Hi, I need an ice stock transport vehicle for our club. Ice stocks are the Austrian cousin of curling stones. We train on a 30 m asphalt lane, 3 m wide, and players lose half the evening carrying stocks back. I want a driverless battery cart that brings back two at a time. People put them on and take them off by hand, and the cart should know which places are filled. A stock is 282 mm across its iron ring, about 320 mm high and up to 5 kg, so 10 kg payload. The school workshop next door will build one a year as a class project on plain machines. Aim for about 2,000 euros in material and bought parts.

It should do 1.5 m/s, turn round within the lane without reversing, and stop within 1.5 m. The path to the hut is a 10 % ramp: it has to climb that loaded, and stay put there with the power off. There are edges of up to 30 mm, and it will hit them at full speed. Stocks get shoved against whatever ends the loading area, at up to 0.6 m/s. Our chargers and insurance want a 25 V battery and 250 W of drive. One charge should last two hours. We only play in the dry.

For storage it has to stay within 1,200 mm long, 550 wide and 550 high, and under 35 kg so that two people can carry it. Stocks shouldn't stand more than 150 mm above the ground, because juniors load it too. Put an emergency stop where anyone can reach it. People will thump it, so allow 250 N, and the cart mustn't start again by itself afterwards. The lane's positioning tag (54 x 58 x 16 mm) and its radio stick ride along. Both plug in by USB, and the tag needs a clear view all round.

## Design

**Two stocks in 550 mm of width**

Two stocks side by side take 564 mm before any guide, so they have to stand one behind the other. That needs 564 mm of bed, and I give it 600 between the end stops. Drive, steering and electronics go into a tower in front, 435 mm long. The frame comes to 1,040 mm.

The 150 mm loading height decides how a stock moves. Rollers of 52 mm on top of a 120 mm high frame would put it at 172. I hang skateboard wheels beside the rails instead, with their axles 100 mm up, and their tops come to 126. There are nine a side at a pitch of 57. The front three on each side hang on the side rails and the other six on a centre rail. Sheet guides stand 16 mm above the side rails and leave the ring 9 mm on each side.

For the frame I weigh welded tube against slotted aluminium profile. Welding one frame a year needs a jig and a good welder. Profile needs a saw, a drill and a tap, and pupils can correct a mistake with a key. Profile wins, in 6063-T6 on a 40 mm grid.

**One wheel that does the work**

Three wheels stay on uneven asphalt without suspension. Two driven wheels with a castor would need two motors, two drivers and two brakes. One steered, driven front wheel needs one of each plus a small steering motor, which suits the price aim better. The rear wheels are plain 160 mm trolley wheels on turned stub axles, 390 mm apart.

The wheelbase is 632 mm. At 30° of lock the front corner would sweep a circle of about 3.0 m, which is the whole lane. At 60° the rear axle's middle turns on 632 / tan 60° = 365 mm, and the corner sweeps 2.0 m. I take 60°, with hard stops at 65°. The tyre sweeps a radius of at most 98 mm in a bay that is 110 to each side.

I size the drive at the brief's limit: 35 kg plus 10 kg. On 10 % that is 44 N, plus about 9 N of rolling drag, so 53 N x 0.095 m = 5 Nm. A bought 190 mm hub motor wheel, 24 V and 250 W, gives 5 Nm steadily and 10 at the peak. A separate motor with a chain would need a reducer and a guard inside the fork. The wheel's spring-applied brake also gives 5 Nm and works when the power fails.

A NEMA 17 stepper steers through a 5.18:1 planetary gearbox and a 16 to 48 tooth belt: 0.33 x 5.18 x 3 x 0.85 = 4.4 Nm. I estimate 2 Nm to scrub the loaded tyre on the spot.

**What a 30 mm edge does to the steering head**

I take 1,400 N backwards at the axle, an estimate still to be tested. The stem runs in two 6004 bearings, 70 mm apart. The upper one is 228 mm above the axle, so the lower one sees 1,400 x 228 / 70 = 4.6 kN against a static rating of 5. A span of 50 would give 5.8 kN and exceed it. The 20 mm stem carries 1,400 x 158 mm = 221 Nm at the lower bearing, or about 280 MPa. That is over the yield of 6061, so the stem is 7075-T6.

The bearing housing passes through a 5 mm shelf plate and hangs on a flange beneath it. Hung wholly below the shelf, it would lift everything above by about 50 mm, and only 43 mm of height is to spare. The fork is two 8 mm legs on a sawn crown. Dowels carry each leg's moment, and their holes are reamed with the parts screwed together.

**Holding and sensing the stocks**

The battery lies across the cart behind the tower, above the front of the bed. This keeps the cart short, but a stock in the front place can't be lifted straight up. It is set down further back and rolled forward, over a sprung flap that works a microswitch, to a rubber buffer. The rear place has a photoelectric sensor in the centre rail. Two hollow rubber strips there rub the stock's sole so that it doesn't wander.

A 5 kg stock at 0.6 m/s carries 0.9 J. If the steel tail stop and what holds it give 1.2 mm, that is 1,500 N. The 6 mm plate then sees about 210 MPa, and S355 is good for 355. The buffer gives at least 3 mm, so at most 600 N, and its 3 mm bracket reaches about 270 MPa.

**Making, wiring and building it**

For one cart nothing justifies a mould. Profiles are sawn, drilled and tapped. Sheet and plate are laser cut, which plain machines can't do and has to be ordered, and some of it bent. Round parts are turned, and the large belt pulley is milled. The hood, sensor bridge and two other light parts are printed in PETG. The hood lifts the tag to 491 mm. Stock handles reach about 446 and would hide it on the panel at 410. The radio stick's clamp, on the hood's roof at 475, reaches 490.5, so the tag stands on a 16 mm step in front of it.

The motor cable leaves the hollow axle inside the fork. An arm on the fork holds it off the tyre, and a free loop leads to a gland in the shelf. The leads from the bed run in the slots of the near rail and rear post to the same gland. Every plug on the controller board differs in series or number of poles, so none can be swapped. The emergency stop cuts the contactor that feeds both drives, and the brake's coil. Their current passes a self-holding relay on the controller board, which drops out with the stop button and which only a push button pulls in again. The controller's program waits for a push button too.

The bed is built first, then the side rails, posts and shelf rails. The steering head, fork, wheel and motor are built up on the shelf and lowered into the tower as one unit. Electronics, top frame and panel follow. The battery goes in last from the near side and comes out the same way.

**Check against the brief**

- Payload: two stocks, 10 kg, with 36 mm of bed to spare. Met.
- Size: 1,054 x 490 x 507 mm over studs, axle ends and tag, within 1,200 x 550 x 550. Met.
- Mass: 27 kg against 35, an estimate, to be weighed. Met on that figure.
- Standing height of the stocks: 126 mm, at most 150. Met.
- Speed: 905°/s on a 95 mm radius is 1.5 m/s. Met.
- Turning: 2.0 m circle in a 3 m lane. Met.
- Ramp: 37 kg needs about 4.1 Nm to climb and 3.4 to hold, against 5 for each. Met.
- Stopping: the brake's 53 N and 7 N of drag stop 37 kg in 0.7 m from full speed, of 1.5 allowed. Met on the level on paper; tyre grip to be tested. Going down the ramp only about 24 N is left, and from full speed it would take 1.7 m. So the controller holds it to 0.8 m/s on the way down, where it takes 0.5 m, or 0.8 m with a cart of 35 kg, which leaves 18 N. Met there on paper, as long as the motor's driver can brake it that far, which is to be checked.
- 30 mm edge: on the flat the frame clears it by 10 mm, going up or down. Missed if the edge is also the foot of the ramp, which rises 15 mm more under the front member before the wheel climbs: 45 against 40. The club has to say whether one lies there; the frame must then sit higher. The head isn't shown to hold: 4.6 kN on a rating of 5 leaves 9 % on an estimated load, and the stem's shoulder needs a fatigue sum. Above 1,500 N it needs larger bearings. The load, the shelf plate and the rear wheels, which have no springs, are to be tested.
- Shoved stocks: the front stop holds by calculation, with 270 MPa of 355. The tail stop does so only if it gives 0.7 mm, and the assumed 1.2 isn't shown: its stiffness has to be worked out, and if it gives less it needs a rubber buffer. Both are to be tested.
- Stop button: on top of the tower, in reach from the front and both sides. A blow of 250 N puts about 120 MPa into a 100 mm strip of the 3 mm panel, less the button's hole, against at least 160 for 5052-H32. Met by calculation. Missed for a person in its way, for whom nothing else halts the cart: it needs a sensor in front that sees further than the stopping distance and opens the stop circuit, after which someone has to press a push button. Type and price have to be worked out.
- No restart by itself: the controller's program waits for a push button, but a fault there could set the cart off. The self-holding relay therefore keeps both drives dead and the brake on until someone presses the button, whatever the program does. To be tested.
- Battery and drive: seven cells in series give 25 V, and the motor is rated 250 W. Met.
- Two hours: 250 Wh allows 125 W on average. To be tested.
- Filled places: both are sensed. Met. A single stock belongs on the rear place; alone on the front one it touches no rubber strip, and on the ramp it may roll back off the flap. So the controller doesn't set off while only the front place is filled, but waits until that stock is rolled back.
- Tag and radio stick: both on the hood, by USB. The tag sees over the stocks' handles and, from its step, over the radio stick, which would block its view to the rear at the same height. Clear view all round met by height; reception so close to the stick is to be tested.
- Dry use: the tower is open, so rain is excluded.
- 2,000 euros: not costed; the parts have to be priced before release. Sawn profile, a single drive wheel, skateboard wheels and trolley wheels serve it. A safety laser scanner in front could use it up alone.

Weak spots: the front stock comes off only after the rear one, since it must roll back 43 mm to clear the battery. A three-wheeler can lift a wheel in a bend, so the controller slows it to 1.2 m/s beyond 30° and 0.8 at full lock. From a standstill against a 30 mm edge, 10 Nm lifts only about 145 N on the front wheel, so the cart may need a run-up: its program has to back off and try again, which is to be tested.

One open point isn't in the model that follows yet, and it holds up the release: the sensor in front. The tail stop, the steering head, the ramp's foot and the price have to be settled first too.

design.py (build123d, millimetres) builds the pieces and their assembly, and ends with product, the parts list, where each made piece names the folder of its shop programs. Its other words: bodies: what moves as one, the first standing still; joins: how the copies of a body hold; joints: a tree, each at 0 in the pose drawn; after: joints that move first; holds_by: the pair that keeps a setting, or hand, or load; lifts_off: kept on by its weight, or free to be pulled out; stops: copies that meet at the end of a range; couples: gears, screws, belts and cables; rolls: how it runs on the floor; springs: their two ends; cables: drawn only; order: each copy with the way it comes from, and how far; show: about six seconds of the product at work; along: threaded on before the wire is fixed; bends: pressed aside as the other moves; in_place: wound, tied or threaded where it sits; carries: the load of its use; yearly: how many are made in a year; spec: the ratings, loads, sizes and flows of such a product; drives: what moves each axis; tools: tool points with their payload; tolerances: datums, sizes and fits that matter, by piece. Part 1 of 3:

FILE: design.py
"""Ice stock transport vehicle: a driverless tricycle of slot profile with a roller bed."""
from math import acos, asin, cos, degrees, pi, radians, sin, sqrt, tan

from build123d import *

# x runs from the front face to the tail, the near side is -y, the ground is z = 0.

# ---- Slot profile, series 40 with slot 8
GRID = 40
HALF = GRID / 2
EDGE_R, WEB, DIE_R = 4, 1.5, 0.6
SLOT_MOUTH, SLOT_LIP, SLOT_WIDE, SLOT_SIDE, SLOT_DEEP = 8.2, 2.5, 23, 7.3, 12.25  # inside of the slot
SLOT_FLOOR = SLOT_WIDE - 2 * (SLOT_DEEP - SLOT_SIDE)
CORE_D, CORE_WALL, CORE_TAP = 6.8, 6.5, 22  # core bore, tapped M8 at the ends
SLOT_NUT = (13, 16, 6)  # along the slot, across it, thick
NUT_TONGUE, NUT_LEAF = (7.9, 1.5), (8, 6, 0.4)  # the tongue keys the nut in the slot's mouth, the leaf spring keeps it where it is put
SLEEVE_D, SLEEVE_L, SLEEVE_SUNK, SLEEVE_DEEP = 13, 28, 1, 6.5  # self-cutting connector in the slot; a ball-end bit tightens it through the slot's mouth
HEAD_BORE = 13.5  # M8 cap screws pass the lips and bear on the core, at 10 N m
CLAMP_PLATE, KEY_HOLE = (22, 18, 2.5), 7  # standard fastener of the centre rail's rear end; its key hole leaves the lips whole for the tail stop
CLEAR = {2: 2.4, 3: 3.4, 4: 4.5, 5: 5.5, 6: 6.6, 8: 9}
PITCH = {2: 0.4, 2.5: 0.45, 3: 0.5, 4: 0.7, 5: 0.8, 6: 1, 8: 1.25, 12: 1.75}
TAP_DRILL = {2.5: 2.05, 3: 2.5, 4: 3.3, 5: 4.2, 6: 5, 8: 6.8}
LEAD_IN, PRESS, BEARING_FIT = 0.5, 0.02, 0.01  # chamfer and interferences
EDGE_BREAK, COVER_BREAK = 0.3, 0.2  # on the cut edges of sheets and profiles that a hand meets, and on the thin battery cover
# Screws without a nylon-insert nut are set with medium threadlocker, except in plastics.

# ---- Frame
LENGTH, WIDTH, CLEARANCE, TOWER, HEIGHT = 1040, 300, 40, 435, 410
OUT_Y = WIDTH / 2
IN_Y, RAIL_Y = OUT_Y - GRID, OUT_Y - HALF
RAIL_Z = CLEARANCE + GRID
LOW_SLOT, TOP_SLOT, DECK = RAIL_Z - HALF, RAIL_Z + HALF, RAIL_Z + GRID
POST_TOP, REAR_POST_X = HEIGHT - GRID, TOWER - GRID
MID_X, TAIL_X, SHELF_RAIL_Z = 460, LENGTH - HALF, 260
RAIL_L, CROSS_L, BAY_L, CENTRE_L = LENGTH - GRID, 2 * IN_Y, TOWER - 2 * GRID, TAIL_X - MID_X - GRID
CORNER_T, CAP_T = 6, 4
ANGLE_LEG, ANGLE_T, ANGLE_L, ANGLE_BOLT = 40, 8, 16, 22  # brackets of panel and window

# ---- Bed
SHEET_T, BEND_R = 1.5, 1.5
GUIDE_X, GUIDE_Z, GUIDE_T, GUIDE_R = (437, 1017), (86, 136), SHEET_T, 15
GUIDE_LAST = 995
GUIDE_BOLTS = (MID_X, (MID_X + GUIDE_LAST) / 2, GUIDE_LAST)
GUIDE_NOTCH = 34  # round the stub axle
ROLLER_D, ROLLER_W, ROLLER_X, ROLLER_PITCH, ROLLER_COUNT, WIDE_ROLLERS = 52, 31, 512, 57, 9, 3
B608, B6004 = (8, 12.5, 22, 7), (20, 27, 42, 12)  # bore, inner ring, outside, width
STANDOFF_L, STANDOFF_FOOT, STANDOFF_NOSE, STANDOFF_BORE, SKATE_SPACER = 11, (20, 3), 12, 8.2, 10
ROLLER_MID = STANDOFF_L + B608[3] + SKATE_SPACER / 2
BED_Z = TOP_SLOT + ROLLER_D / 2
STOP_T, STOP_W, STOP_TOP, STOP_FOOT, STOP_BOLT = 6, 20, 155, (48, 12, 55), 14  # the foot: wide, above and below its studs
STOP_STUD, STOP_STUD_OUT = 25, 14
BUFFER_D, BUFFER_L, BUFFER_STUD, BUFFER_Z = 25, 20, 12, 139  # meets the stock's ring 36 before its body would meet the battery cover
FRONT_STOP_T, FRONT_STOP_R, FRONT_STOP_W, FRONT_STOP_TOP = 3, 6, 44, 152
FRONT_STOP_FOOT, FRONT_STOP_SCREW = (92, 82, 110), 37  # the foot: wide, from, to
DRAG_X, DRAG_L, DRAG_W, DRAG_WALL, DRAG_RAMP = 715, 240, 12, 1.2, 20  # two hollow strips rub the sole of a stock on the rear place
DRAG_H = BED_Z - DECK + 0.3  # as the stock squeezes them; 9 free
EYE_X, EYE_M, EYE_L, EYE_Z = 840, 12, 50, DECK + 4.5  # sensor of the rear place
FLAP_X, FLAP_TILT, FLAP_LEVEL, FLAP_TRAVEL = 545, 10, 2.6, 3.2  # a stock presses it level with the rollers, short of its stop
FLAP_TOP, FLAP_FROM, FLAP_CHEEK, FLAP_CREST = 19.5, 30, 42, 51.5  # from the pivot
FLAP_RAMP, FLAP_BEND = 11, 25  # the rear edge dips under the rollers' tops, so that a stock rolls onto the flap
FLAP_Y, FLAP_TONGUE, FLAP_RELIEF, FLAP_EYE = 43.5, 56, 3, 12
FLAP_STOP, FLAP_PLAY = 25, 0.4  # a second pair of bushes in slots ends the travel
BUSH_D, BUSH_L, BUSH_FLANGE, BUSH_BORE = 15, FLAP_Y - GRID + 0.3, (19, 1.5), 6.2  # goes in from outside on its screw and stands on the slot's lips
SPRING_X, SPRING_D, SPRING_WIRE, SPRING_COILS, SPRING_FREE, SPRING_POCKET = 582, 9.5, 0.6, 6, 25, 10  # lifts the flap
SWITCH_X, SWITCH_Y, SWITCH_Z, SWITCH_HOLES, SWITCH = 592, -56.5, 113, 9.5, (19.8, 6.4, 10.2)
SWITCH_SET = 3  # slots set the switch to trip 1 mm before the flap is level with the rollers
SWITCH_WEB_X, SWITCH_BRACKET_X, SWITCH_BRACKET_Z, SWITCH_SCREWS = 605, (581, 636), (91, 118), (614.5, 629)

# ---- Rear wheels
REAR_X, REAR_D, REAR_W, REAR_TRACK, REAR_HUB, REAR_RIM = 852, 160, 40, 390, 60, 105
AXLE_M, AXLE_HOLE, JOURNAL_D, COLLAR_D, END_PLAY = 12, 15, 19.95, 30, 0.5
DISC_SPRING = (16.3, 31.5, 1.75, 2)  # DIN 2093 A 31.5: bore, outside, thick, fitted height (2.45 free)
STUB_SHANK = (AXLE_HOLE - 0.05, GRID + DISC_SPRING[3])  # the nut seats on its shoulder, and the spring clamps the hollow rail with 2 to 4.7 kN
COLLAR_L = (REAR_TRACK - REAR_HUB) / 2 - OUT_Y - END_PLAY
JOURNAL_END = COLLAR_L + REAR_HUB + 2 * END_PLAY
STUB_OUT, STUB_IN, STUB_RELIEF = 95, 62, (9.4, 3)
STUB_FLATS = 24  # a spanner holds the collar
STUB_LAND = 1.5  # centres each washer

# ---- Hub motor wheel, bought complete with its brake and cable; measured along its axle from the middle
DRIVE_X, DRIVE_D, DRIVE_W = 220, 190, 50
DRIVE_Z = DRIVE_D / 2
RIM_D, RIM_W, RIM_SCREWS, RIM_CIRCLE, RIM_WALL = 152, 40, 6, 142, 3
COVER_D, COVER_FACE, COVER_BOSS = 160, 23, (42, 27.5)
STATOR, HUB_BRAKE = (140, 30), (80, 28.5, 42)  # stator: across, wide; brake housing on the far side: across, from, to
HUB_AXLE_D, HUB_AXLE_END, HUB_FLATS, HUB_THREAD = 20, 71, 10, 22
CABLE_D, CABLE_OUTLET = 6, 36  # the cable leaves the hollow axle between cover and leg

# ---- Fork and steering head
LEG_W, LEG_T, LEG_Y, LEG_BELOW, LEG_SLOT, LEG_SCREWS = 40, 8, 44, 18, 10.2, 10
CROWN_W, CROWN_T, CROWN_Z, CROWN_TAP = 60, 12, 206, 19
LEG_HEAD, LEG_DOWELS, DOWEL_L, DOWEL_SUNK, DOWEL_HOLE = 17, 22, 20, 12.5, 15  # two dowels carry each leg's moment
STEM_Z = CROWN_Z + CROWN_T
STEM_PILOT, STEM_FLANGE, STEM_SEAT, STEM_CIRCLE = (12, 4), (50, 5), 25, 40
STEM_RELIEF, MAGNET, MAGNET_SUNK = (18.4, 2), (6, 3), 2  # thread M20 x 1 for a KMK 4 nut; the magnet is magnetised across
SHELF_Z, SHELF_T = SHELF_RAIL_Z + HALF, 5
SHELF_TOP = SHELF_Z + SHELF_T
HEAD_D, HEAD_Z, HEAD_LIP, HEAD_FLANGE, HEAD_CIRCLE, HEAD_SCREWS, HEAD_RELIEF = 52, 242, (37, 3), (100, 10), 88, 6, 42.3
CIRCLIP, CIRCLIP_GROOVE = 1.75, (44.5, 1.85)  # DIN 472 42
LOW_BEARING_Z, BEARING_SPAN = 247, 70  # 1400 N at the axle put 4.6 kN on the lower bearing, which is rated 5 kN
TOP_BEARING_Z = LOW_BEARING_Z + BEARING_SPAN
STEM_NUT_Z = TOP_BEARING_Z + B6004[3]
STEM_TOP = STEM_NUT_Z + 11
SPACER_L, INNER_SPACER, OUTER_SPACER = BEARING_SPAN - B6004[3], (20.1, 25), (38, 41.9)
STEER, STEER_STOP, PIN_D, PIN_L, PIN_R = 60, 65, 6, 32, 30
PIN_ANGLE = STEER_STOP + 2 * degrees(asin(PIN_D / 2 / PIN_R))
BELT_PITCH, BELT_W, BELT_T, BIG_TEETH, SMALL_TEETH, CORD = 5, 9, 1.7, 48, 16, 0.57  # HTD 5M
GROOVE_R, GROOVE_DEEP, GROOVE_FLARE, TOOTH_TIP = 1.6, 2.16, 7, 0.45  # HTD 5M groove: round bottom, flared flanks, rounded tips
BIG_R, SMALL_R = (teeth * BELT_PITCH / 2 / pi - CORD for teeth in (BIG_TEETH, SMALL_TEETH))
PULLEY_Z, PULLEY_T, BELT_CENTRES = STEM_Z + STEM_FLANGE[1], 12, 104.4  # belt 375 long
MOTOR_X, MOTOR_Z, MOTOR_CIRCLE, MOTOR_PILOT, MOTOR_WINDOW = DRIVE_X + BELT_CENTRES, 245, 28, 22, (54, 47)
CRADLE_T, CRADLE_R, CRADLE_W, CRADLE_IN, CRADLE_OUT, CRADLE_SCREWS, CRADLE_SLOT = 3, 3, 56, 27, 58, (15, 48), 6
GUARD_GAP, GUARD_SCREWS, GUARD_PILOT = (4, 5, 6), [(-23, -8), (-23, 8)], 10  # to the belt's back and to each pulley
ARM_L, ARM_H, ARM_T, TIE_NECK, TIE_SLOT, TIE_W = 138, 16, 4, 8, 3, 4.8  # keeps the motor cable off the tyre at full lock
BRIDGE_W, BRIDGE_T, BRIDGE_IN, BRIDGE_OUT, BRIDGE_SCREW, BRIDGE_Z = 24, 5, 29, 53, 47, STEM_TOP + 5
SENSOR, SENSOR_HOLES, TAPPING_PILOT = 23, 8, {2.2: 1.7, 2.9: 2.3}

# ---- Shelf and electronics
SHELF_INSET, POST_GAP = 2, 0.5
GROMMET_D = 25  # its bore of 20 passes a USB A plug, 16 x 8, beside another lead
GLAND_AT, GLAND_M, GLAND_L, GLAND_THREAD = (370, -55), 20, 22, 12
SHELF_SIDE_SCREWS = [(x, side * RAIL_Y) for side in (-1, 1) for x in (95, 340)]
SHELF_END_Y = 55
SHELF_FRONT_SCREWS = [(HALF, side * SHELF_END_Y) for side in (-1, 1)]
SHELF_REAR_SCREWS = [(TOWER - HALF, side * SHELF_END_Y) for side in (-1, 1)]
CARRIER = [(68, -126), (222, -126), (222, -60), (170, -60), (170, 90), (18, 90), (18, -57)]
CARRIER_FEET = [(77, -119), (120, -119), (214, -119), (162, 5), (30, 80)]
FOOT, CARRIER_T, CARRIER_R, BOARD_SPACER, PCB_T = (12, 7), 6, 5, (7, 12), 1.6
SPACER_STUD, SPACER_WALL = 5, 1.5  # feet and spacers screw in by a stud
CARRIER_WINDOW = 14  # under each board, so much smaller than its hole pattern
CARRIER_Z = SHELF_TOP + FOOT[1]
BOARD_Z = CARRIER_Z + CARRIER_T + BOARD_SPACER[1]
BOARDS = {  # middle, turn, size, hole pattern
    "controller": ((84.5, -55), 36, (100, 76), (92, 68)),
    "driver": ((176, -100), 0, (60, 45), (52, 37)),
    "relays": ((46, 14), 90, (50, 39), (44, 33)),
    "computer": ((120, 56), 0, (85, 56), (58, 49))}
COMPUTER_SHIFT, COMPUTER_HOLE = -10, 2.7  # Raspberry Pi pattern for M2.5
CONVERTER_AT, CONVERTER, CONVERTER_EARS = (281, -93), (80, 58, 23), 38
CONTACTOR_AT, FUSE_AT, BLOCK_AT = (275, 82), (372, 8), (362, 80)
UNIT_EARS, EAR_T = 22, 2.5
BATTERY, BATTERY_Y, BATTERY_Z = (44, 320, 65), -168, 215
COVER_T, COVER_Y, COVER_BACK, COVER_TONGUE, COVER_TOE = 1, 148, 483, (402, 108), 441
BATTERY_END, BATTERY_TOP = BATTERY_Y + BATTERY[1], BATTERY_Z + BATTERY[2]
TAB_TO, TAB_TOP = 477, 260  # the cover's floor turns up as the pack's end stop
PAD, PAD_AT = (16, 60, 7), (447, 20)  # squeezed to 5, it presses with 15 N
STRAP_W, STRAP_T, STRAP_LAP, STRAP_GRIP = 20, 1.5, 80, 36  # stuck to the pack and pressed onto the tab, it holds 70 N and peels off by hand
LEAD_SEAL = (24, 14, 10)
WINDOW_T, WINDOW_Z, WINDOW_BOLTS, WINDOW_HOLE = 3, (287, 369), (308, 354), (-28, 330)

# ---- Panel and hood
PANEL_T, PANEL_GAP, PANEL_BOLTS = 3, 0.5, (62, 375)
CONTROL_X, BUTTON_X, CONTROL_Y, STOP_HOLE, BUTTON_HOLE = 92, (139, 186), 27, 22.3, 19.2
KEY_Y, STOP_Y, PANEL_GROMMET = 35, 15, (368, 18)
HOOD_X, HOOD_Y, HOOD_FOOT, HOOD_H, HOOD_T, HOOD_FRONT, HOOD_ROOF = (276, 386), 54, 73, 65, 5, 3, 6
HOOD_SCREWS = [(x, side * 64) for side in (-1, 1) for x in (289, 356)]
ROOF_Z = HEIGHT + HOOD_H
TAG_STEP = (42, 16)  # to each side, high: the tag looks over the radio stick's clamp, which stands 15.5 above the roof
TAG_Z = ROOF_Z + TAG_STEP[1]
TAG_AT, TAG, TAG_SCREWS = (305, 0), (54, 58, 16), [(-20, -34), (20, 34)]
STICK_AT, STICK, CLAMP_END, CLAMP_T, CLAMP_SCREW = (364, 6), (20, 32, 12), 2.2, 3.5, 18

# ---- The load
STOCK_X, STOCK_D, STOCK_RING = 837, 282, (262, 2, 24)
STOCK_TENON = (30, 45, 103)
STOCK_RUN = (MID_X - HALF + STOCK_D / 2 - STOCK_X, LENGTH - STOCK_D / 2 - STOCK_X)  # to the buffer and to the tail stop

X, Y, Z = Vector(1, 0, 0), Vector(0, 1, 0), Vector(0, 0, 1)
SIDES = (-1, 1)
CUT = Mode.SUBTRACT


# ---------------------------------------------------------------- Sketches and features
def outline(*corners):
    """A polygon; a third number rounds that corner."""
    with BuildSketch(mode=Mode.PRIVATE) as sketch:
        Polygon(*[c[:2] for c in corners], align=None)
        for x, y, radius in (c for c in corners if len(c) > 2):
            fillet(sketch.vertices().sort_by_distance((x, y, 0))[0], radius)
    return sketch.sketch


def mirrored(half):
    """The corners of one half, followed by their twins across the first axis."""
    return [*half, *[(c[0], -c[1], *c[2:]) for c in reversed(half) if c[1]]]


def turned(*corners, mode=Mode.ADD):
    """Revolves (radius, z) corners about Z."""
    revolve(Plane.XZ * outline(*corners), Axis.Z, mode=mode)


def rod(d, z0, z1, mode=Mode.ADD):
    with Locations((0, 0, (z0 + z1) / 2)):
        Cylinder(d / 2, abs(z1 - z0), mode=mode)


def block(x0, x1, y0, y1, z0, z1, mode=Mode.ADD):
    with Locations(((x0 + x1) / 2, (y0 + y1) / 2, (z0 + z1) / 2)):
        Box(abs(x1 - x0), abs(y1 - y0), abs(z1 - z0), mode=mode)


def drilled_depth(size, depth):
    return depth + 3 * PITCH[size]


def tapped(size, depth):
    """A blind thread into -z, with the rest of its tap drill's hole."""
    core, end = TAP_DRILL[size] / 2, -drilled_depth(size, depth)
    point = core / tan(radians(59))
    rod(size, -depth, 0, CUT)
    rod(2 * core, end, 0, CUT)
    with Locations((0, 0, end - point / 2)):
        Cone(0, core, point, mode=CUT)


def hexagon(flats, z0, z1, mode=Mode.ADD):
    with BuildSketch(Plane.XY.offset(z0), mode=Mode.PRIVATE) as sketch:
        RegularPolygon(flats / 2, 6, major_radius=False)
    extrude(sketch.sketch, z1 - z0, mode=mode)


def at(origin, z=Z, x=None):
    """A place whose z axis points along z."""
    return Location(Plane(origin, x_dir=x or (Y if abs(Vector(z).X) > 0.9 else X), z_dir=z))


def up(distance):
    return Location((0, 0, distance))


def circle(d, count, start=0):
    return [(d / 2 * cos(radians(start + 360 * k / count)), d / 2 * sin(radians(start + 360 * k / count))) for k in range(count)]


def corners(length, width):
    return [(i * length / 2, j * width / 2) for i in SIDES for j in SIDES]


# ---------------------------------------------------------------- Profile sections
def slot(closed=False):
    """The slot that opens toward +x, about the core bore."""
    cavity = [(HALF - SLOT_SIDE, SLOT_WIDE / 2, DIE_R), (HALF - SLOT_DEEP, SLOT_FLOOR / 2, DIE_R)]
    if closed:
        return outline(*mirrored([(HALF - WEB, SLOT_WIDE / 2, DIE_R), *cavity]))
    mouth = [(HALF + 1, SLOT_MOUTH / 2), (HALF - SLOT_LIP, SLOT_MOUTH / 2, DIE_R), (HALF - SLOT_LIP, SLOT_WIDE / 2, DIE_R)]
    return outline(*mirrored(mouth + cavity))


def corner_void(outer_r):
    near, far = SLOT_WIDE / 2 + WEB, HALF - WEB
    return outline((near, near, DIE_R), (far, near, DIE_R), (far, far, outer_r), (near, far, DIE_R))


def round_lips(sketch):
    """Rounds the lips where they meet the outer faces."""
    box = sketch.sketch_local.bounding_box()
    on_face = lambda v: min(abs(v.X - box.min.X), abs(v.X - box.max.X), abs(v.Y - box.min.Y), abs(v.Y - box.max.Y)) < 1e-4
    at_mouth = lambda v: any(abs(abs(u + HALF * k) - SLOT_MOUTH / 2) < 1e-4 for u in (v.X, v.Y) for k in (-1, 0, 1))
    fillet([v for v in sketch.vertices() if on_face(v) and at_mouth(v)], 2 * DIE_R)


def section_40():
    """40 x 40, the face toward -x closed."""
    with BuildSketch() as section:
        RectangleRounded(GRID, GRID, EDGE_R)
        Circle(CORE_D / 2, mode=CUT)
        for turn in (0, 90, 180, 270):
            add(Rot(0, 0, turn) * slot(closed=turn == 180), mode=CUT)
            add(Rot(0, 0, turn) * corner_void(EDGE_R - WEB), mode=CUT)
        round_lips(section)
    return section.sketch


def section_80():
    """40 x 80, with six slots, two cores and a chamber between them."""
    core, waist = HALF - CORE_WALL, HALF - SLOT_WIDE / 2 - WEB
    neck = 2 * HALF - SLOT_SIDE - SLOT_WIDE / 2 - WEB * sqrt(2) - core
    quarter = [(HALF - WEB, waist, DIE_R), (neck + core - waist, waist, DIE_R), (neck, core, DIE_R)]
    with BuildSketch() as section:
        RectangleRounded(GRID, 2 * GRID, EDGE_R)
        add(outline(*mirrored(quarter + [(-x, y, r) for x, y, r in reversed(quarter)])), mode=CUT)
        for end in (Pos(0, HALF), Pos(0, -HALF) * Rot(0, 0, 180)):
            with Locations(end.position):
                Circle(CORE_D / 2, mode=CUT)
            for turn in (0, 90, 180):
                add(end * Rot(0, 0, turn) * slot(), mode=CUT)
            for turn in (0, 90):
                add(end * Rot(0, 0, turn) * corner_void(EDGE_R - WEB), mode=CUT)
        round_lips(section)
    return section.sketch


def section_round():
    """Quarter round R40 about its inner corner, with a slot in each flat face."""
    side, core = HALF + SLOT_WIDE / 2 + WEB, HALF + SLOT_FLOOR / 2
    with BuildSketch() as chamber:
        Polygon((side, WEB), (GRID, WEB), (GRID, GRID - WEB), (core, core - WEB), (core, SLOT_DEEP + WEB * sqrt(2)), (side, SLOT_SIDE + WEB * (sqrt(2) - 1)), align=None)
        Circle(GRID - WEB, mode=Mode.INTERSECT)
        fillet(chamber.vertices(), DIE_R)
        mirror(about=Plane((0, 0, 0), z_dir=(1, -1, 0)))
    with BuildSketch() as section:
        Rectangle(GRID, GRID, align=Align.MIN)
        Circle(GRID, mode=Mode.INTERSECT)
        fillet(section.vertices(), 2 * DIE_R)
        add(chamber.sketch, mode=CUT)
        with Locations((HALF, HALF)):
            Circle(CORE_D / 2, mode=CUT)
        for turn in (180, 270):
            add(Pos(HALF, HALF) * Rot(0, 0, turn) * slot(), mode=CUT)
        add(Pos(HALF, HALF) * Rot(0, 0, 180) * corner_void(DIE_R), mode=CUT)
        round_lips(section)
    return section.sketch


CORES_40, CORES_80, CORES_ROUND = [(0, 0)], [(0, -HALF), (0, HALF)], [(HALF, HALF)]


def tap_cores(cores, length, both=True):
    with Locations(*cores):
        rod(8, length - CORE_TAP, length, CUT)
        if both:
            rod(8, 0, CORE_TAP, CUT)


def screw_seats(places, face, depth):
    """Holes for M8 cap screws across a profile, their heads sunk from the face at x = face."""
    with Locations(*[at((face, y, z), X * face) for y, z in places]):
        rod(CLEAR[8], -GRID, 0, CUT)
        rod(HEAD_BORE, -depth, 0, CUT)


# ---------------------------------------------------------------- Frame
RAIL_SEATS = [(y, TAIL_X - GRID) for _, y in CORES_80]
CENTRE_SEATS = [CROSS_L / 2 + y for _, y in CORES_80]
RAIL_HOLES = [(0, REAR_X - GRID, AXLE_HOLE), (HALF, MID_X - GRID, CLEAR[8])]


def side_rail(side):
    with BuildPart() as rail:
        extrude(section_80(), RAIL_L)
        screw_seats(RAIL_SEATS, side * HALF, SLOT_SIDE)
        for y, z, d in RAIL_HOLES:
            with Locations(at((0, y, z), X)):
                Hole(d / 2)
    return rail.part


def make_near_rail():
    return side_rail(-1)


def make_far_rail():
    return side_rail(1)


def make_front_member():
    with BuildPart() as member:
        extrude(section_80(), CROSS_L)
    return member.part


def make_tail_member():
    with BuildPart() as member:
        extrude(section_80(), CROSS_L)
        tap_cores(CORES_80, CROSS_L)
        with Locations(*[at((0, HALF, z), X) for z in CENTRE_SEATS]):
            Hole(KEY_HOLE / 2)
    return member.part


def make_middle_member():
    with BuildPart() as member:
        extrude(section_40(), CROSS_L)
        tap_cores(CORES_40, CROSS_L)
        with Locations(*[at((0, -HALF, z), -Y) for z in CENTRE_SEATS]):
            rod(CLEAR[8], -GRID, 0, CUT)
            rod(HEAD_BORE, -SLOT_SIDE, 0, CUT)
    return member.part


SPRING_SEAT, EYE_SEAT, EYE_HOLE = (HALF, HALF, SPRING_X - MID_X - HALF), (HALF, 0, EYE_X - MID_X - HALF), EYE_M + 0.5


def make_centre_rail():
    with BuildPart() as rail:
        extrude(section_80(), CENTRE_L)
        tap_cores(CORES_80, CENTRE_L)
        with Locations(at(SPRING_SEAT, X)):
            rod(SPRING_POCKET, -SLOT_SIDE, 0, CUT)
        with Locations(at(EYE_SEAT, X)):
            Hole(EYE_HOLE / 2)
    return rail.part


def shelf_bar(length):
    with BuildPart() as bar:
        extrude(section_40(), length)
    return bar.part


def make_shelf_rail():
    return shelf_bar(BAY_L)


def make_shelf_member():
    return shelf_bar(CROSS_L)


def round_bar(length, both):
    with BuildPart() as bar:
        extrude(section_round(), length)
        tap_cores(CORES_ROUND, length, both)
    return bar.part


def make_front_post():
    return round_bar(POST_TOP - CLEARANCE, False)


def make_rear_post():
    return round_bar(POST_TOP - DECK, False)


def make_top_rail():
    return round_bar(BAY_L, True)


def make_top_member():
    return round_bar(CROSS_L, True)


def make_corner_piece():
    with BuildPart() as corner:
        for plane in (Plane.XY, Plane.YZ, Plane.ZX):
            with BuildSketch(plane):
                Rectangle(GRID, GRID, align=Align.MIN)
                Circle(GRID - 1, mode=Mode.INTERSECT)
                with Locations(*CORES_ROUND):
                    Circle(CLEAR[8] / 2, mode=CUT)
            extrude(amount=CORNER_T)
    return corner.part


def make_end_cap():
    with BuildPart() as cap:
        with BuildSketch():
            RectangleRounded(GRID, 2 * GRID, EDGE_R)
        extrude(amount=CAP_T)
        fillet(cap.edges().group_by(Axis.Z)[-1], CAP_T / 2)
        with Locations(*CORES_80):
            rod(CORE_D + 0.06, -10, 0)
    return cap.part


ANGLE_SCREW = HALF - PANEL_T


def make_angle_bracket():
    with BuildPart() as angle:
        extrude(outline((0, 0), (ANGLE_LEG, 0), (ANGLE_LEG, ANGLE_T), (ANGLE_T, ANGLE_T), (ANGLE_T, ANGLE_LEG), (0, ANGLE_LEG)), ANGLE_L / 2, both=True)
        with Locations(at((ANGLE_SCREW, 0, 0), Y)):
            Hole(CLEAR[6] / 2)
        with Locations(at((0, ANGLE_BOLT, 0), X)):
            Hole(8 / 2)
    return angle.part


# ---------------------------------------------------------------- Bed
def side_guide_blank():
    with BuildSketch() as blank:
        add(outline(*[(GUIDE_X[i], GUIDE_Z[j], GUIDE_R) for i, j in ((0, 0), (1, 0), (1, 1), (0, 1))]))
        with Locations(*[(x, TOP_SLOT) for x in GUIDE_BOLTS]):
            Circle(CLEAR[8] / 2, mode=CUT)
        with Locations((REAR_X, RAIL_Z)):
            Circle(GUIDE_NOTCH / 2, mode=CUT)
    return blank.sketch


def make_side_guide():
    with BuildPart() as guide:
        extrude(side_guide_blank(), GUIDE_T)
    return guide.part


def tail_stop_blank():
    foot, high, low = STOP_FOOT[0] / 2, *STOP_FOOT[1:]
    with BuildSketch() as blank:
        add(outline(*mirrored([(-low, STOP_W / 2, 3), (-high, foot, 3), (high, foot, 3), (high, STOP_W / 2, 3), (STOP_TOP - TOP_SLOT, STOP_W / 2, 2)])))
        with Locations(*[(0, side * STOP_BOLT) for side in SIDES]):
            Circle(CLEAR[6] / 2, mode=CUT)
    return blank.sketch


def make_tail_stop():
    with BuildPart() as stop:
        extrude(tail_stop_blank(), STOP_T)
    return stop.part


FRONT_STOP_X = MID_X - HALF - BUFFER_L


def make_front_stop():
    """A Z on the middle member's front face, which carries the buffer."""
    (foot, low, high), t, r, face = FRONT_STOP_FOOT, FRONT_STOP_T, FRONT_STOP_R, MID_X - HALF
    with BuildPart() as stop:
        extrude(Plane.XZ * outline((face, low), (face, high + r + t, r + t), (FRONT_STOP_X, high + r + t, r), (FRONT_STOP_X, FRONT_STOP_TOP), (FRONT_STOP_X - t, FRONT_STOP_TOP),
                                   (FRONT_STOP_X - t, high + r, r + t), (face - t, high + r, r), (face - t, low)), FRONT_STOP_W / 2, both=True)
        extrude(Plane.YZ.offset(face) * front_stop_foot(), -t)
        with Locations(at((FRONT_STOP_X, 0, BUFFER_Z), X), *[at((face, side * FRONT_STOP_SCREW, TOP_SLOT), X) for side in SIDES]):
            Hole(CLEAR[6] / 2)
    return stop.part


def front_stop_foot():
    (wide, low, high), neck = FRONT_STOP_FOOT, FRONT_STOP_W / 2
    half = [(low, wide / 2, 3), (high - 1, wide / 2, 3), (high - 1, neck, 0.9), (high, neck)]
    return outline(*[(c[1], c[0], *c[2:]) for c in mirrored(half)])


def make_buffer():
    with BuildPart() as buffer:
        turned((0, -BUFFER_STUD), (3, -BUFFER_STUD), (3, 0), (BUFFER_D / 2, 0), (BUFFER_D / 2, BUFFER_L, 2), (0, BUFFER_L))
    return buffer.part


def make_drag_strip():
    """A hollow bead on a foot that hooks under the slot's lips; the profile's face is z = 0, and both ends are cut to a slope."""
    bead, neck, hook = DRAG_W / 2, SLOT_MOUTH / 2, -SLOT_LIP - 1.5
    half = [(hook, bead), (-SLOT_LIP, bead), (-SLOT_LIP, neck), (0, neck), (0, bead), (DRAG_H, bead, DRAG_H / 2)]
    room = [(DRAG_WALL, bead - DRAG_WALL), (DRAG_H - DRAG_WALL, bead - DRAG_WALL, DRAG_H / 2 - DRAG_WALL)]
    with BuildPart() as strip:
        for shape, mode in ((half, Mode.ADD), (room, CUT)):
            extrude(Plane.YZ * outline(*[(c[1], c[0], *c[2:]) for c in mirrored(shape)]), DRAG_L, dir=X, mode=mode)
        extrude(Plane.XZ * outline((0, hook), (DRAG_L, hook), (DRAG_L, 2), (DRAG_L - DRAG_RAMP, DRAG_H + 0.5), (DRAG_RAMP, DRAG_H + 0.5), (0, 2)), DRAG_W, both=True, mode=Mode.INTERSECT)
    return strip.part


def make_stock_sensor():
    with BuildPart() as sensor:
        rod(EYE_M, -EYE_L, 0)
        rod(EYE_M - 3, -0.5, 0, CUT)
    return sensor.part


def make_roller():
    seat, side, rim = (B608[2] - 2 * PRESS) / 2, ROLLER_W / 2, ROLLER_D / 2
    with BuildPart() as roller:
        turned(*mirrored([(8, SKATE_SPACER / 2), (seat, SKATE_SPACER / 2), (seat, side - 2.5), (seat + 3, side, 2), (rim, side, 8)]))
    return roller.part


def make_roller_standoff():
    foot, nose, bore = STANDOFF_FOOT[0] / 2, STANDOFF_NOSE / 2, STANDOFF_BORE / 2
    with BuildPart() as standoff:
        turned((bore, 0), (foot, 0), (foot, STANDOFF_FOOT[1] - LEAD_IN), (foot - LEAD_IN, STANDOFF_FOOT[1]), (nose, STANDOFF_FOOT[1]),
               (nose, STANDOFF_L - LEAD_IN), (nose - LEAD_IN, STANDOFF_L), (bore, STANDOFF_L))
    return standoff.part


def flap_cheek():
    """A cheek about the pivot, up to where its bend starts."""
    top = FLAP_TOP - SHEET_T - BEND_R
    low = -FLAP_STOP * sin(radians(FLAP_TILT)) - FLAP_EYE
    with BuildSketch() as cheek:
        add(outline((FLAP_CHEEK, top), (FLAP_FROM, top), (FLAP_FROM - 2, top - 1), (-FLAP_EYE, FLAP_EYE - 2, 10), (-FLAP_EYE, low, 10), (FLAP_CHEEK, low, 9)))
        Circle((BUSH_D + FLAP_PLAY) / 2, mode=CUT)
        with Locations(Rot(0, 0, FLAP_TRAVEL / 2 - FLAP_TILT) * Pos(FLAP_STOP, 0)):
            SlotOverall(BUSH_D + FLAP_STOP * radians(FLAP_TRAVEL), BUSH_D + FLAP_PLAY, rotation=90, mode=CUT)
    return cheek.sketch


def flap_plate(end):
    """The flat top, between the cheeks' bends and up to end."""
    flat, back = FLAP_Y - SHEET_T - BEND_R, FLAP_CHEEK + FLAP_RELIEF
    root = flat - SHEET_T
    return outline((FLAP_FROM, -flat), (FLAP_CHEEK, -flat), (FLAP_CHEEK, -root, 0.7), (back, -root, 0.7), (back, -FLAP_TONGUE, 2), (end, -FLAP_TONGUE),
                   (end, FLAP_Y), (back, FLAP_Y, 2), (back, root, 0.7), (FLAP_CHEEK, root, 0.7), (FLAP_CHEEK, flat), (FLAP_FROM, flat))


def flap_ramp():
    return outline((0, -FLAP_TONGUE), (FLAP_RAMP, -FLAP_TONGUE, 2), (FLAP_RAMP, FLAP_Y, 2), (0, FLAP_Y))


CREST_AXIS = Axis((FLAP_CREST, 0, FLAP_TOP - SHEET_T - BEND_R), Y)
RAMP = Location(CREST_AXIS.position, (0, FLAP_BEND, 0)) * up(BEND_R)  # on the ramp's underside
FLAP = Location((FLAP_X, 0, TOP_SLOT), (0, -FLAP_TILT, 0))


def make_flap():
    centre = FLAP_Y - SHEET_T - BEND_R, FLAP_TOP - SHEET_T - BEND_R
    with BuildPart() as flap:
        extrude(Plane.XZ.offset(FLAP_Y - SHEET_T) * flap_cheek(), SHEET_T)
        with BuildSketch(Plane.YZ.offset(FLAP_FROM)):
            with Locations((-centre[0], centre[1])):
                Circle(BEND_R + SHEET_T)
                Circle(BEND_R, mode=CUT)
                Rectangle(GRID, GRID, align=(Align.MAX, Align.MIN), mode=Mode.INTERSECT)
        extrude(amount=FLAP_CHEEK - FLAP_FROM)
        mirror(about=Plane.XZ)
        extrude(Plane.XY.offset(FLAP_TOP - SHEET_T) * flap_plate(FLAP_CREST), SHEET_T, dir=Z)
        revolve(flap.faces().sort_by(Axis.X)[-1], CREST_AXIS, FLAP_BEND)
        extrude(Plane(RAMP) * flap_ramp(), SHEET_T, dir=Plane(RAMP).z_dir)
    return flap.part


def under_flap(x):
    ramp = (FLAP * RAMP).position
    return min(TOP_SLOT + (x - FLAP_X) * tan(radians(FLAP_TILT)) + (FLAP_TOP - SHEET_T) / cos(radians(FLAP_TILT)), ramp.Z - (x - ramp.X) * tan(radians(FLAP_BEND - FLAP_TILT)))


SPRING_Z = DECK - SLOT_DEEP
SPRING_L = round(under_flap(SPRING_X - SPRING_D / 2) - SPRING_Z, 2)


def make_flap_spring():
    return tube(SPRING_D - 2 * SPRING_WIRE, SPRING_D, SPRING_L)


def make_flap_bush():
    bore, journal, flange, top = BUSH_BORE / 2, BUSH_D / 2, BUSH_FLANGE[0] / 2, BUSH_L + BUSH_FLANGE[1]
    with BuildPart() as bush:
        turned((bore, 0), (flange, 0), (flange, BUSH_FLANGE[1]), (journal, BUSH_FLANGE[1]), (journal, top - 0.3), (journal - 0.3, top), (bore, top))
    return bush.part


SWITCH_BOLTS = [SWITCH_X + side * SWITCH_HOLES / 2 for side in SIDES]


def make_switch_bracket():
    (front, back), (low, high), t, big = SWITCH_BRACKET_X, SWITCH_BRACKET_Z, SHEET_T, BEND_R + SHEET_T
    with BuildPart() as bracket:
        extrude(Plane.XY.offset(low) * outline((back, -GRID), (SWITCH_WEB_X - t, -GRID, big), (SWITCH_WEB_X - t, SWITCH_Y, BEND_R), (front, SWITCH_Y), (front, SWITCH_Y - t),
                                               (SWITCH_WEB_X, SWITCH_Y - t, big), (SWITCH_WEB_X, -GRID - t, BEND_R), (back, -GRID - t)), high - low)
        with BuildSketch(Plane.XZ.offset(GRID)):
            with Locations(*[(x, TOP_SLOT) for x in SWITCH_SCREWS]):
                SlotOverall(CLEAR[6] + SWITCH_SET, CLEAR[6], rotation=90)
        extrude(amount=t, mode=CUT)
        with Locations(*[at((x, SWITCH_Y, SWITCH_Z), Y) for x in SWITCH_BOLTS]):
            Hole(CLEAR[2] / 2)
    return bracket.part


SWITCH_TOP = SWITCH[2] - 2.9
LEVER_ROOT, LEVER_REACH = (-8, SWITCH_TOP), 8
LEVER_TIP = (LEVER_REACH, under_flap(SWITCH_X + LEVER_REACH) - SWITCH_Z)


def make_flap_switch():
    length, thick, high = SWITCH
    with BuildPart() as switch:
        block(-length / 2, length / 2, 0, thick, SWITCH_TOP - high, SWITCH_TOP)
        with Locations(*[(x, thick / 2, 0) for x in (-8, 0, 8)]):
            block(-0.3, 0.3, -1.4, 1.4, SWITCH_TOP - high - 3.5, SWITCH_TOP - high)
        with Locations(*[at((x - SWITCH_X, 0, 0), Y) for x in SWITCH_BOLTS]):
            Hole(CLEAR[2] / 2)
    return switch.part


def make_switch_lever():
    (x0, z0), (x1, z1) = LEVER_ROOT, LEVER_TIP
    with BuildPart() as lever:
        extrude(Plane.XZ.offset(-1.2) * outline((x0 - 1.5, z0), (x0, z0), (x1 + 0.1, z1 - 0.17), (x1, z1), (x0 - 0.1, z0 + 0.17), (x0 - 1.5, z0 + 0.2)), -4)
    return lever.part


# ---------------------------------------------------------------- Rear wheels
def make_stub_axle():
    thread, collar, journal, relief, c = AXLE_M / 2, COLLAR_D / 2, JOURNAL_D / 2, STUB_RELIEF[0] / 2, LEAD_IN
    shank, shoulder = STUB_SHANK[0] / 2, -STUB_SHANK[1]
    undercut = lambda z, way: [(r, z + way * along) for r, along in ((thread, 0), (thread, STUB_LAND), (relief, STUB_LAND), (relief, STUB_LAND + STUB_RELIEF[1]), (thread, STUB_LAND + STUB_RELIEF[1]))]
    with BuildPart() as axle:
        turned((0, -STUB_IN), (thread - 1.2, -STUB_IN), (thread, 1.2 - STUB_IN), *reversed(undercut(shoulder, -1)), (shank - 0.3, shoulder), (shank, shoulder + 0.3), (shank, 0),
               (collar - c, 0), (collar, c), (collar, COLLAR_L - c), (collar - c, COLLAR_L), (journal, COLLAR_L), (journal, JOURNAL_END - c), (journal - c, JOURNAL_END),
               *undercut(JOURNAL_END, 1), (thread, STUB_OUT - 1.2), (thread - 1.2, STUB_OUT), (0, STUB_OUT))
        for side in SIDES:
            block(side * STUB_FLATS / 2, side * collar, -collar, collar, 0, COLLAR_L, CUT)
    return axle.part


def make_stub_spring():
    bore, outside, thick, high = DISC_SPRING
    with BuildPart() as spring:
        turned((outside / 2, 0), (outside / 2, thick), (bore / 2, high), (bore / 2, high - thick))
    return spring.part


TYRE_SEAT = [(44, 0), (49, 17), (REAR_RIM / 2, 17)]


def make_rear_wheel():
    """Two pressed discs, riveted back to back round a roller bearing."""
    hub, side = REAR_HUB / 2, REAR_W / 2
    with BuildPart() as wheel:
        turned(*mirrored([*TYRE_SEAT, (REAR_RIM / 2, side, 2), (47, side, 2), (41, 3, 2), (21, 3, 2), (19, 21, 3), (14, 21, 1), (14, hub, 1.5), (10, hub)]))
        with Locations(*circle(60, 5, 24)):
            rod(9, -4.5, 4.5)
        fillet(wheel.edges().filter_by(lambda e: abs(abs(e.center().Z) - 4.5) < 1e-4 and e.geom_type == GeomType.CIRCLE), 1.2)
        with Locations(circle(60, 1, 116)[0]):
            Hole(2.5)
    return wheel.part


def make_rear_tyre():
    rim, side = REAR_D / 2, REAR_W / 2
    ribs = [c for r in (63, 67) for c in ((r - 1, side - 0.8), (r, side), (r + 1, side - 0.8))]
    tread = [c for r, z in ((rim - 1.5, 10), (rim, 3.5)) for c in ((r, z + 0.8), (r - 1.2, z), (r, z - 0.8))]
    with BuildPart() as tyre:
        turned(*mirrored([*TYRE_SEAT, (REAR_RIM / 2, side - 0.8), *ribs, (rim - 4, side - 3, 5), *tread]))
    return tyre.part


# ---------------------------------------------------------------- Hub motor
def make_hub_axle():
    thread, seat, c = AXLE_M / 2, HUB_AXLE_D / 2, LEAD_IN
    with BuildPart() as axle:
        turned(*mirrored([(STATOR[0] / 2, STATOR[1] / 2), (seat, STATOR[1] / 2), (seat, LEG_Y - c), (seat - c, LEG_Y), (thread, LEG_Y), (thread, HUB_AXLE_END - 1.2),
                          (thread - 1.2, HUB_AXLE_END), (0, HUB_AXLE_END)]))
        for side in SIDES:
            for way in SIDES:
                block(side * HUB_FLATS / 2, side * AXLE_M, -AXLE_M, AXLE_M, way * LEG_Y, way * HUB_AXLE_END, CUT)
        with Locations(at((0, 0, CABLE_OUTLET), X)):
            rod(CABLE_D + 0.5, 0, seat, CUT)
    return axle.part


def make_hub_brake():
    """Springs press its disc, which turns with the shell; its coil lets go."""
    across, start, end = HUB_BRAKE
    with BuildPart() as brake:
        turned((HUB_AXLE_D / 2, start), (across / 2, start), (across / 2, end, 2), (HUB_AXLE_D / 2, end))
    return brake.part


def make_hub_rim():
    """The motor's turning shell: the rim and both covers, with their screws' heads."""
    bore, rim, cover, (boss, top), c = HUB_AXLE_D / 2 + 0.05, RIM_D / 2, COVER_D / 2, COVER_BOSS, LEAD_IN
    head, high, key = BUTTON_HEADS[4]
    with BuildPart() as shell:
        turned(*mirrored([(rim, RIM_W / 2), (cover, RIM_W / 2), (cover, COVER_FACE - c), (cover - c, COVER_FACE), (boss / 2 + top - COVER_FACE, COVER_FACE), (boss / 2, top), (bore, top)]))
        rod(RIM_D - 2 * RIM_WALL, RIM_WALL - COVER_FACE, COVER_FACE - RIM_WALL, CUT)
        with Locations(*[at((x, y, way * COVER_FACE), Z * way) for x, y in circle(RIM_CIRCLE, RIM_SCREWS) for way in SIDES]):
            Cone(head / 2, 0.3 * head, high, align=(Align.CENTER, Align.CENTER, Align.MIN))
            rod(key, 0.4 * high, high, CUT)
    return shell.part


def make_drive_tyre():
    rim, side = DRIVE_D / 2, DRIVE_W / 2
    with BuildPart() as tyre:
        turned(*mirrored([(RIM_D / 2, RIM_W / 2), (COVER_D / 2 + 0.3, RIM_W / 2), (COVER_D / 2 + 1, side, 1), (rim - 3, side - 2, 10), (rim, 8), (rim - 2, 7.5), (rim - 2, 5.5), (rim, 5)]))
    return tyre.part


# ---------------------------------------------------------------- Fork and steering head
CROWN_MID = CROWN_Z + CROWN_T / 2
STEM_HOLES, HEAD_HOLES, MOTOR_HOLES = circle(STEM_CIRCLE, 4, 45), circle(HEAD_CIRCLE, HEAD_SCREWS), circle(MOTOR_CIRCLE, 4, 45)
FORK_PIN = (-PIN_R, 0)
HEAD_PINS = [circle(2 * PIN_R, 1, 180 + side * PIN_ANGLE)[0] for side in SIDES]


def fork_leg_blank():
    """About the axle; the slot takes the flats of an M12 hub axle."""
    top, half = STEM_Z + 3 - DRIVE_Z, LEG_W / 2
    side = [(-LEG_BELOW, half, 6), (top - LEG_HEAD, half, 2), (top - LEG_HEAD, CROWN_W / 2, 2), (top, CROWN_W / 2, 2)]
    with BuildSketch() as dropout:
        Circle(AXLE_M / 2)
        Rectangle(LEG_W, 2 * LEG_BELOW, align=(Align.CENTER, Align.MAX))
        Rectangle(LEG_SLOT, 4 * LEG_BELOW, mode=Mode.INTERSECT)
    with BuildSketch() as blank:
        add(outline(*[(c[1], c[0], *c[2:]) for c in mirrored(side)]))
        add(dropout.sketch, mode=CUT)
        chamfer([v for v in blank.vertices().group_by(Axis.Y)[0] if abs(v.X) < LEG_SLOT], 2 * LEAD_IN)
    return blank.sketch


LEG_HOLES, DOWEL_HOLES = ([(side * x, CROWN_MID - DRIVE_Z) for side in SIDES] for x in (LEG_SCREWS, LEG_DOWELS))


def make_fork_leg():
    with BuildPart() as leg:
        extrude(fork_leg_blank(), LEG_T)
        with Locations(*LEG_HOLES):
            Hole(CLEAR[6] / 2)
        with Locations(*DOWEL_HOLES):
            Hole((PIN_D + PRESS) / 2)
    return leg.part


def cable_arm_blank():
    """About the middle of the leg's screws; the cable tie goes through the slot and round the end."""
    with BuildSketch() as blank:
        with Locations(((ARM_L - LEG_W / 2) / 2, 0)):
            RectangleRounded(ARM_L + LEG_W / 2, ARM_H, 2)
        with Locations(*[(x, 0) for x, _ in LEG_HOLES]):
            Circle(CLEAR[6] / 2, mode=CUT)
        with Locations((ARM_L - TIE_NECK - TIE_SLOT / 2, 0)):
            SlotCenterToCenter(TIE_W, TIE_SLOT, rotation=90, mode=CUT)
    return blank.sketch


def make_cable_arm():
    with BuildPart() as arm:
        extrude(cable_arm_blank(), ARM_T)
    return arm.part


def make_cable_tie():
    """Round the arm's neck and the cable behind it."""
    neck, t = TIE_NECK / 2, 1.2
    with BuildPart() as tie:
        extrude(Plane.YZ * outline(*[(c[1], c[0], *c[2:]) for c in mirrored([(ARM_T + t, neck + t, t), (-CABLE_D - t, neck + t, neck)])]), TIE_W / 2, both=True)
        extrude(Plane.YZ * outline(*[(c[1], c[0], *c[2:]) for c in mirrored([(ARM_T, neck), (-CABLE_D, neck, neck - t)])]), TIE_W, both=True, mode=CUT)
        block(-3.5, 3.5, -3, 3, ARM_T + t, ARM_T + t + 4)
    return tie.part


def make_fork_crown():
    with BuildPart() as crown:
        Box(CROWN_W, 2 * LEG_Y, CROWN_T)
        Hole(STEM_PILOT[0] / 2)
        with Locations(*STEM_HOLES):
            Hole(5 / 2)
        with Locations(*[at((x, side * LEG_Y, 0), Y * side) for x, _ in LEG_HOLES for side in SIDES]):
            tapped(6, CROWN_TAP)
        with Locations(*[at((x, side * LEG_Y, 0), Y * side) for x, _ in DOWEL_HOLES for side in SIDES]):
            rod(PIN_D - PRESS, -DOWEL_HOLE, 0, CUT)
    return crown.part


STEM_SHOULDER, STEM_THREAD, STEM_L = LOW_BEARING_Z - STEM_Z, STEM_NUT_Z + 0.5 - STEM_Z, STEM_TOP - STEM_Z


def make_steering_stem():
    pilot, flange, seat, journal, relief, c = STEM_PILOT[0] / 2 - 0.02, STEM_FLANGE[0] / 2, STEM_SEAT / 2 - 0.02, B6004[0] / 2, STEM_RELIEF[0] / 2, LEAD_IN
    with BuildPart() as stem:
        turned((0, -STEM_PILOT[1]), (pilot - c, -STEM_PILOT[1]), (pilot, c - STEM_PILOT[1]), (pilot, 0), (flange, 0), (flange, STEM_FLANGE[1] - c), (flange - c, STEM_FLANGE[1]),
               (seat, STEM_FLANGE[1]), (seat, STEM_SHOULDER - c), (seat - c, STEM_SHOULDER), (journal, STEM_SHOULDER), (journal, STEM_THREAD - STEM_RELIEF[1]),
               (relief, STEM_THREAD - STEM_RELIEF[1]), (relief, STEM_THREAD), (journal, STEM_THREAD), (journal, STEM_L - 0.7), (journal - 0.7, STEM_L), (0, STEM_L))
        rod(MAGNET[0] + 0.1, STEM_L - MAGNET_SUNK, STEM_L, CUT)
        with Locations(*STEM_HOLES):
            Hole(CLEAR[5] / 2)
    return stem.part


HEAD_L, HEAD_SEAT, HEAD_FACE, HEAD_GROOVE = STEM_NUT_Z + HEAD_LIP[1] - HEAD_Z, STEM_NUT_Z - HEAD_Z, SHELF_Z - HEAD_Z, LOW_BEARING_Z - HEAD_Z
RELIEF_FROM, RELIEF_TO, RELIEF_RUN = HEAD_GROOVE + B6004[3] + 2, HEAD_SEAT - B6004[3] - 2, 2  # the upper bearing passes freely between the seats

def make_steering_housing():
    bore, body, flange, groove, c = (B6004[2] - BEARING_FIT) / 2, HEAD_D / 2, HEAD_FLANGE[0] / 2, CIRCLIP_GROOVE[0] / 2, LEAD_IN
    under = HEAD_FACE - HEAD_FLANGE[1]
    with BuildPart() as housing:
        turned((bore + c, 0), (body - c, 0), (body, c), (body, under), (flange - c, under), (flange, under + c), (flange, HEAD_FACE), (body, HEAD_FACE), (body, HEAD_L - c),
               (body - c, HEAD_L), (HEAD_LIP[0] / 2, HEAD_L), (HEAD_LIP[0] / 2, HEAD_SEAT), (bore, HEAD_SEAT), (bore, RELIEF_TO), (HEAD_RELIEF / 2, RELIEF_TO - RELIEF_RUN),
               (HEAD_RELIEF / 2, RELIEF_FROM + RELIEF_RUN), (bore, RELIEF_FROM), (bore, HEAD_GROOVE), (groove, HEAD_GROOVE),
               (groove, HEAD_GROOVE - CIRCLIP_GROOVE[1]), (bore, HEAD_GROOVE - CIRCLIP_GROOVE[1]), (bore, c))
        with Locations(*HEAD_HOLES):
            rod(6, under, HEAD_FACE, CUT)
        with Locations(*HEAD_PINS):
            rod(PIN_D - PRESS, under, HEAD_FACE, CUT)
    return housing.part


def tube(bore, outside, length):
    with BuildPart() as ring:
        rod(outside, 0, length)
        Hole(bore / 2)
    return ring.part


def make_inner_spacer():
    return tube(*INNER_SPACER, SPACER_L)


def make_outer_spacer():
    return tube(*OUTER_SPACER, SPACER_L)


def make_circlip():
    with BuildPart() as clip:
        with BuildSketch():
            Circle(CIRCLIP_GROOVE[0] / 2)
            with Locations((0.6, 0)):
                Circle(18.6, mode=CUT)
            with Locations((20, 0)):
                Rectangle(10, 8, mode=CUT)
        extrude(amount=-CIRCLIP)
    return clip.part


STEM_NUT = 9


def make_stem_nut():
    with BuildPart() as nut:
        turned((10, 0), (13, 0), (16, 1.7), (16, STEM_NUT), (10, STEM_NUT))
        with PolarLocations(16, 4):
            block(-2, 2, -2, 2, 0, STEM_NUT, CUT)
    return nut.part


def groove_circle(radius):
    """The circle on which the round bottoms of a pulley's grooves are centred."""
    return radius - GROOVE_DEEP + GROOVE_R


def pulley_teeth(radius, teeth):
    flare, reach = radians(GROOVE_FLARE), 2
    root = (-GROOVE_R * sin(flare), GROOVE_R * cos(flare))
    with BuildSketch(mode=Mode.PRIVATE) as groove:
        Circle(GROOVE_R)
        Polygon(*mirrored([(root[0] + reach * cos(flare), root[1] + reach * sin(flare)), root])[::-1], align=None)
    with BuildSketch() as wheel:
        Circle(radius)
        with PolarLocations(groove_circle(radius), teeth, 180 / teeth):
            add(groove.sketch, mode=CUT)
        fillet([v for v in wheel.vertices() if abs(Vector(v).length - radius) < 1e-4 and abs(v.Y) > 1e-4], TOOTH_TIP)
    return wheel.sketch


def make_steering_pulley():
    with BuildPart() as pulley:
        extrude(pulley_teeth(BIG_R, BIG_TEETH), PULLEY_T)
        Hole(STEM_SEAT / 2)
        with Locations(*STEM_HOLES):
            Hole(CLEAR[5] / 2)
        with Locations(FORK_PIN):
            Hole((PIN_D - PRESS) / 2)
    return pulley.part


SET_SCREW_Z, SHAFT_D, SHAFT_FLAT = PULLEY_T + 3.5, 8, 3.5


def make_motor_pulley():
    with BuildPart() as pulley:
        extrude(Plane.XY.offset(1) * pulley_teeth(SMALL_R, SMALL_TEETH), PULLEY_T - 2)
        rod(29, 0, 1)
        rod(29, PULLEY_T - 1, PULLEY_T)
        rod(18, PULLEY_T, PULLEY_T + 6.5)
        Hole(SHAFT_D / 2)
        with Locations(at((0, 0, SET_SCREW_Z), X)):
            rod(4, 0, 10, CUT)
    return pulley.part


def belt_run(extra):
    """The area inside the belt's run, grown by extra."""
    lean = acos((BIG_R - SMALL_R) / BELT_CENTRES)
    big, small = BIG_R + extra, SMALL_R + extra
    a, b = (big * cos(lean), big * sin(lean)), (BELT_CENTRES + small * cos(lean), small * sin(lean))
    with BuildSketch() as run:
        with BuildLine():
            ThreePointArc(a, (-big, 0), (a[0], -a[1]))
            Line((a[0], -a[1]), (b[0], -b[1]))
            ThreePointArc((b[0], -b[1]), (BELT_CENTRES + small, 0), b)
            Line(b, a)
        make_face()
    return run.sketch


def make_steering_belt():
    with BuildPart() as belt:
        extrude(belt_run(BELT_T), BELT_W / 2, both=True)
        extrude(belt_run(0), BELT_W, both=True, mode=CUT)
    return belt.part


def make_nip_guard():
    """Fills the room between the belt's runs, so that no finger is drawn in; it hangs under the cradle, about the motor's axis."""
    with BuildPart() as guard:
        with BuildSketch() as room:
            add(Pos(-BELT_CENTRES, 0) * belt_run(-GUARD_GAP[0]))
            with Locations((-BELT_CENTRES, 0)):
                Circle(BIG_R + GUARD_GAP[1], mode=CUT)
            Circle(SMALL_R + GUARD_GAP[2], mode=CUT)
            fillet(room.vertices(), 1.5)
        extrude(amount=PULLEY_Z + CRADLE_T - MOTOR_Z)
        with Locations(*GUARD_SCREWS):
            rod(TAPPING_PILOT[2.9], -GUARD_PILOT, 0, CUT)
    return guard.part


def make_steering_motor():
    """NEMA 17 stepper on a 36 mm planetary gearbox, its face on z = 0."""
    with BuildPart() as motor:
        rod(MOTOR_PILOT, -2, 0)
        rod(36, 0, 27)
        with BuildSketch(Plane.XY.offset(27)) as body:
            Rectangle(42.3, 42.3)
            chamfer(body.vertices(), 4)
        extrude(amount=48)
        block(-8, 8, -23, -21, 65, 74)
        rod(SHAFT_D + 0.1, -2, 12, CUT)
        with Locations(*MOTOR_HOLES):
            rod(3, 0, 7, CUT)
    return motor.part


def make_motor_shaft():
    with BuildPart() as shaft:
        rod(SHAFT_D, -20, 12)
        block(SHAFT_FLAT, SHAFT_D, -SHAFT_D, SHAFT_D, -20, -3, CUT)
    return shaft.part


CRADLE_H = SHELF_Z - MOTOR_Z
CRADLE_HOLES = corners(2 * CRADLE_SCREWS[0], 2 * CRADLE_SCREWS[1])


def make_motor_cradle():
    """A hat under the shelf; its slots tension the belt."""
    t, big = CRADLE_T, CRADLE_R + CRADLE_T
    half = [(0, CRADLE_IN, CRADLE_R), (CRADLE_H, CRADLE_IN, big), (CRADLE_H, CRADLE_OUT), (CRADLE_H - t, CRADLE_OUT), (CRADLE_H - t, CRADLE_IN + t, CRADLE_R), (-t, CRADLE_IN + t, big)]
    with BuildPart() as cradle:
        extrude(Plane.YZ * outline(*[(c[1], c[0], *c[2:]) for c in mirrored(half)]), CRADLE_W / 2, both=True)
        Hole((MOTOR_PILOT + 0.3) / 2)
        with Locations(*MOTOR_HOLES, *GUARD_SCREWS):
            Hole(CLEAR[3] / 2)
        with BuildSketch(Plane.XY.offset(CRADLE_H)):
            with Locations(*CRADLE_HOLES):
                SlotOverall(CLEAR[4] + CRADLE_SLOT, CLEAR[4])
        extrude(amount=-t, mode=CUT)
    return cradle.part


BRIDGE_H = BRIDGE_Z - SHELF_TOP
SENSOR_SCREWS = [(side * SENSOR_HOLES, side * SENSOR_HOLES) for side in SIDES]


def make_sensor_bridge():
    t, foot = BRIDGE_T, 4
    half = [(BRIDGE_H, BRIDGE_IN, 1), (0, BRIDGE_IN), (0, BRIDGE_OUT), (foot, BRIDGE_OUT), (foot, BRIDGE_IN + foot, 2), (BRIDGE_H + t, BRIDGE_IN + foot, 3)]
    with BuildPart() as bridge:
        extrude(Plane.YZ * outline(*[(c[1], c[0], *c[2:]) for c in mirrored(half)]), BRIDGE_W / 2, both=True)
        with Locations(*[(0, side * BRIDGE_SCREW) for side in SIDES]):
            Hole(CLEAR[4] / 2)
        with Locations(*SENSOR_SCREWS):
            Hole(TAPPING_PILOT[2.2] / 2)
    return bridge.part


def make_angle_sensor():
    with BuildPart() as sensor:
        block(-SENSOR / 2, SENSOR / 2, -SENSOR / 2, SENSOR / 2, -PCB_T, 0)
        block(-2.5, 2.5, -2, 2, -PCB_T - 1.5, -PCB_T)
        with Locations(*SENSOR_SCREWS):
            Hole(CLEAR[2] / 2)
    return sensor.part


# ---------------------------------------------------------------- Shelf and electronics
def board_place(name):
    (x, y), turn, _, _ = BOARDS[name]
    return Location((x, y, BOARD_Z), (0, 0, turn))


def board_holes(name):
    return [(u + (COMPUTER_SHIFT if name == "computer" else 0), v) for u, v in corners(*BOARDS[name][3])]


BOARD_HOLES = [(board_place(name) * Pos(*hole)).position for name in BOARDS for hole in board_holes(name)]
CARRIER_TAPS = {3: BOARD_HOLES[:-4], 2.5: BOARD_HOLES[-4:]}
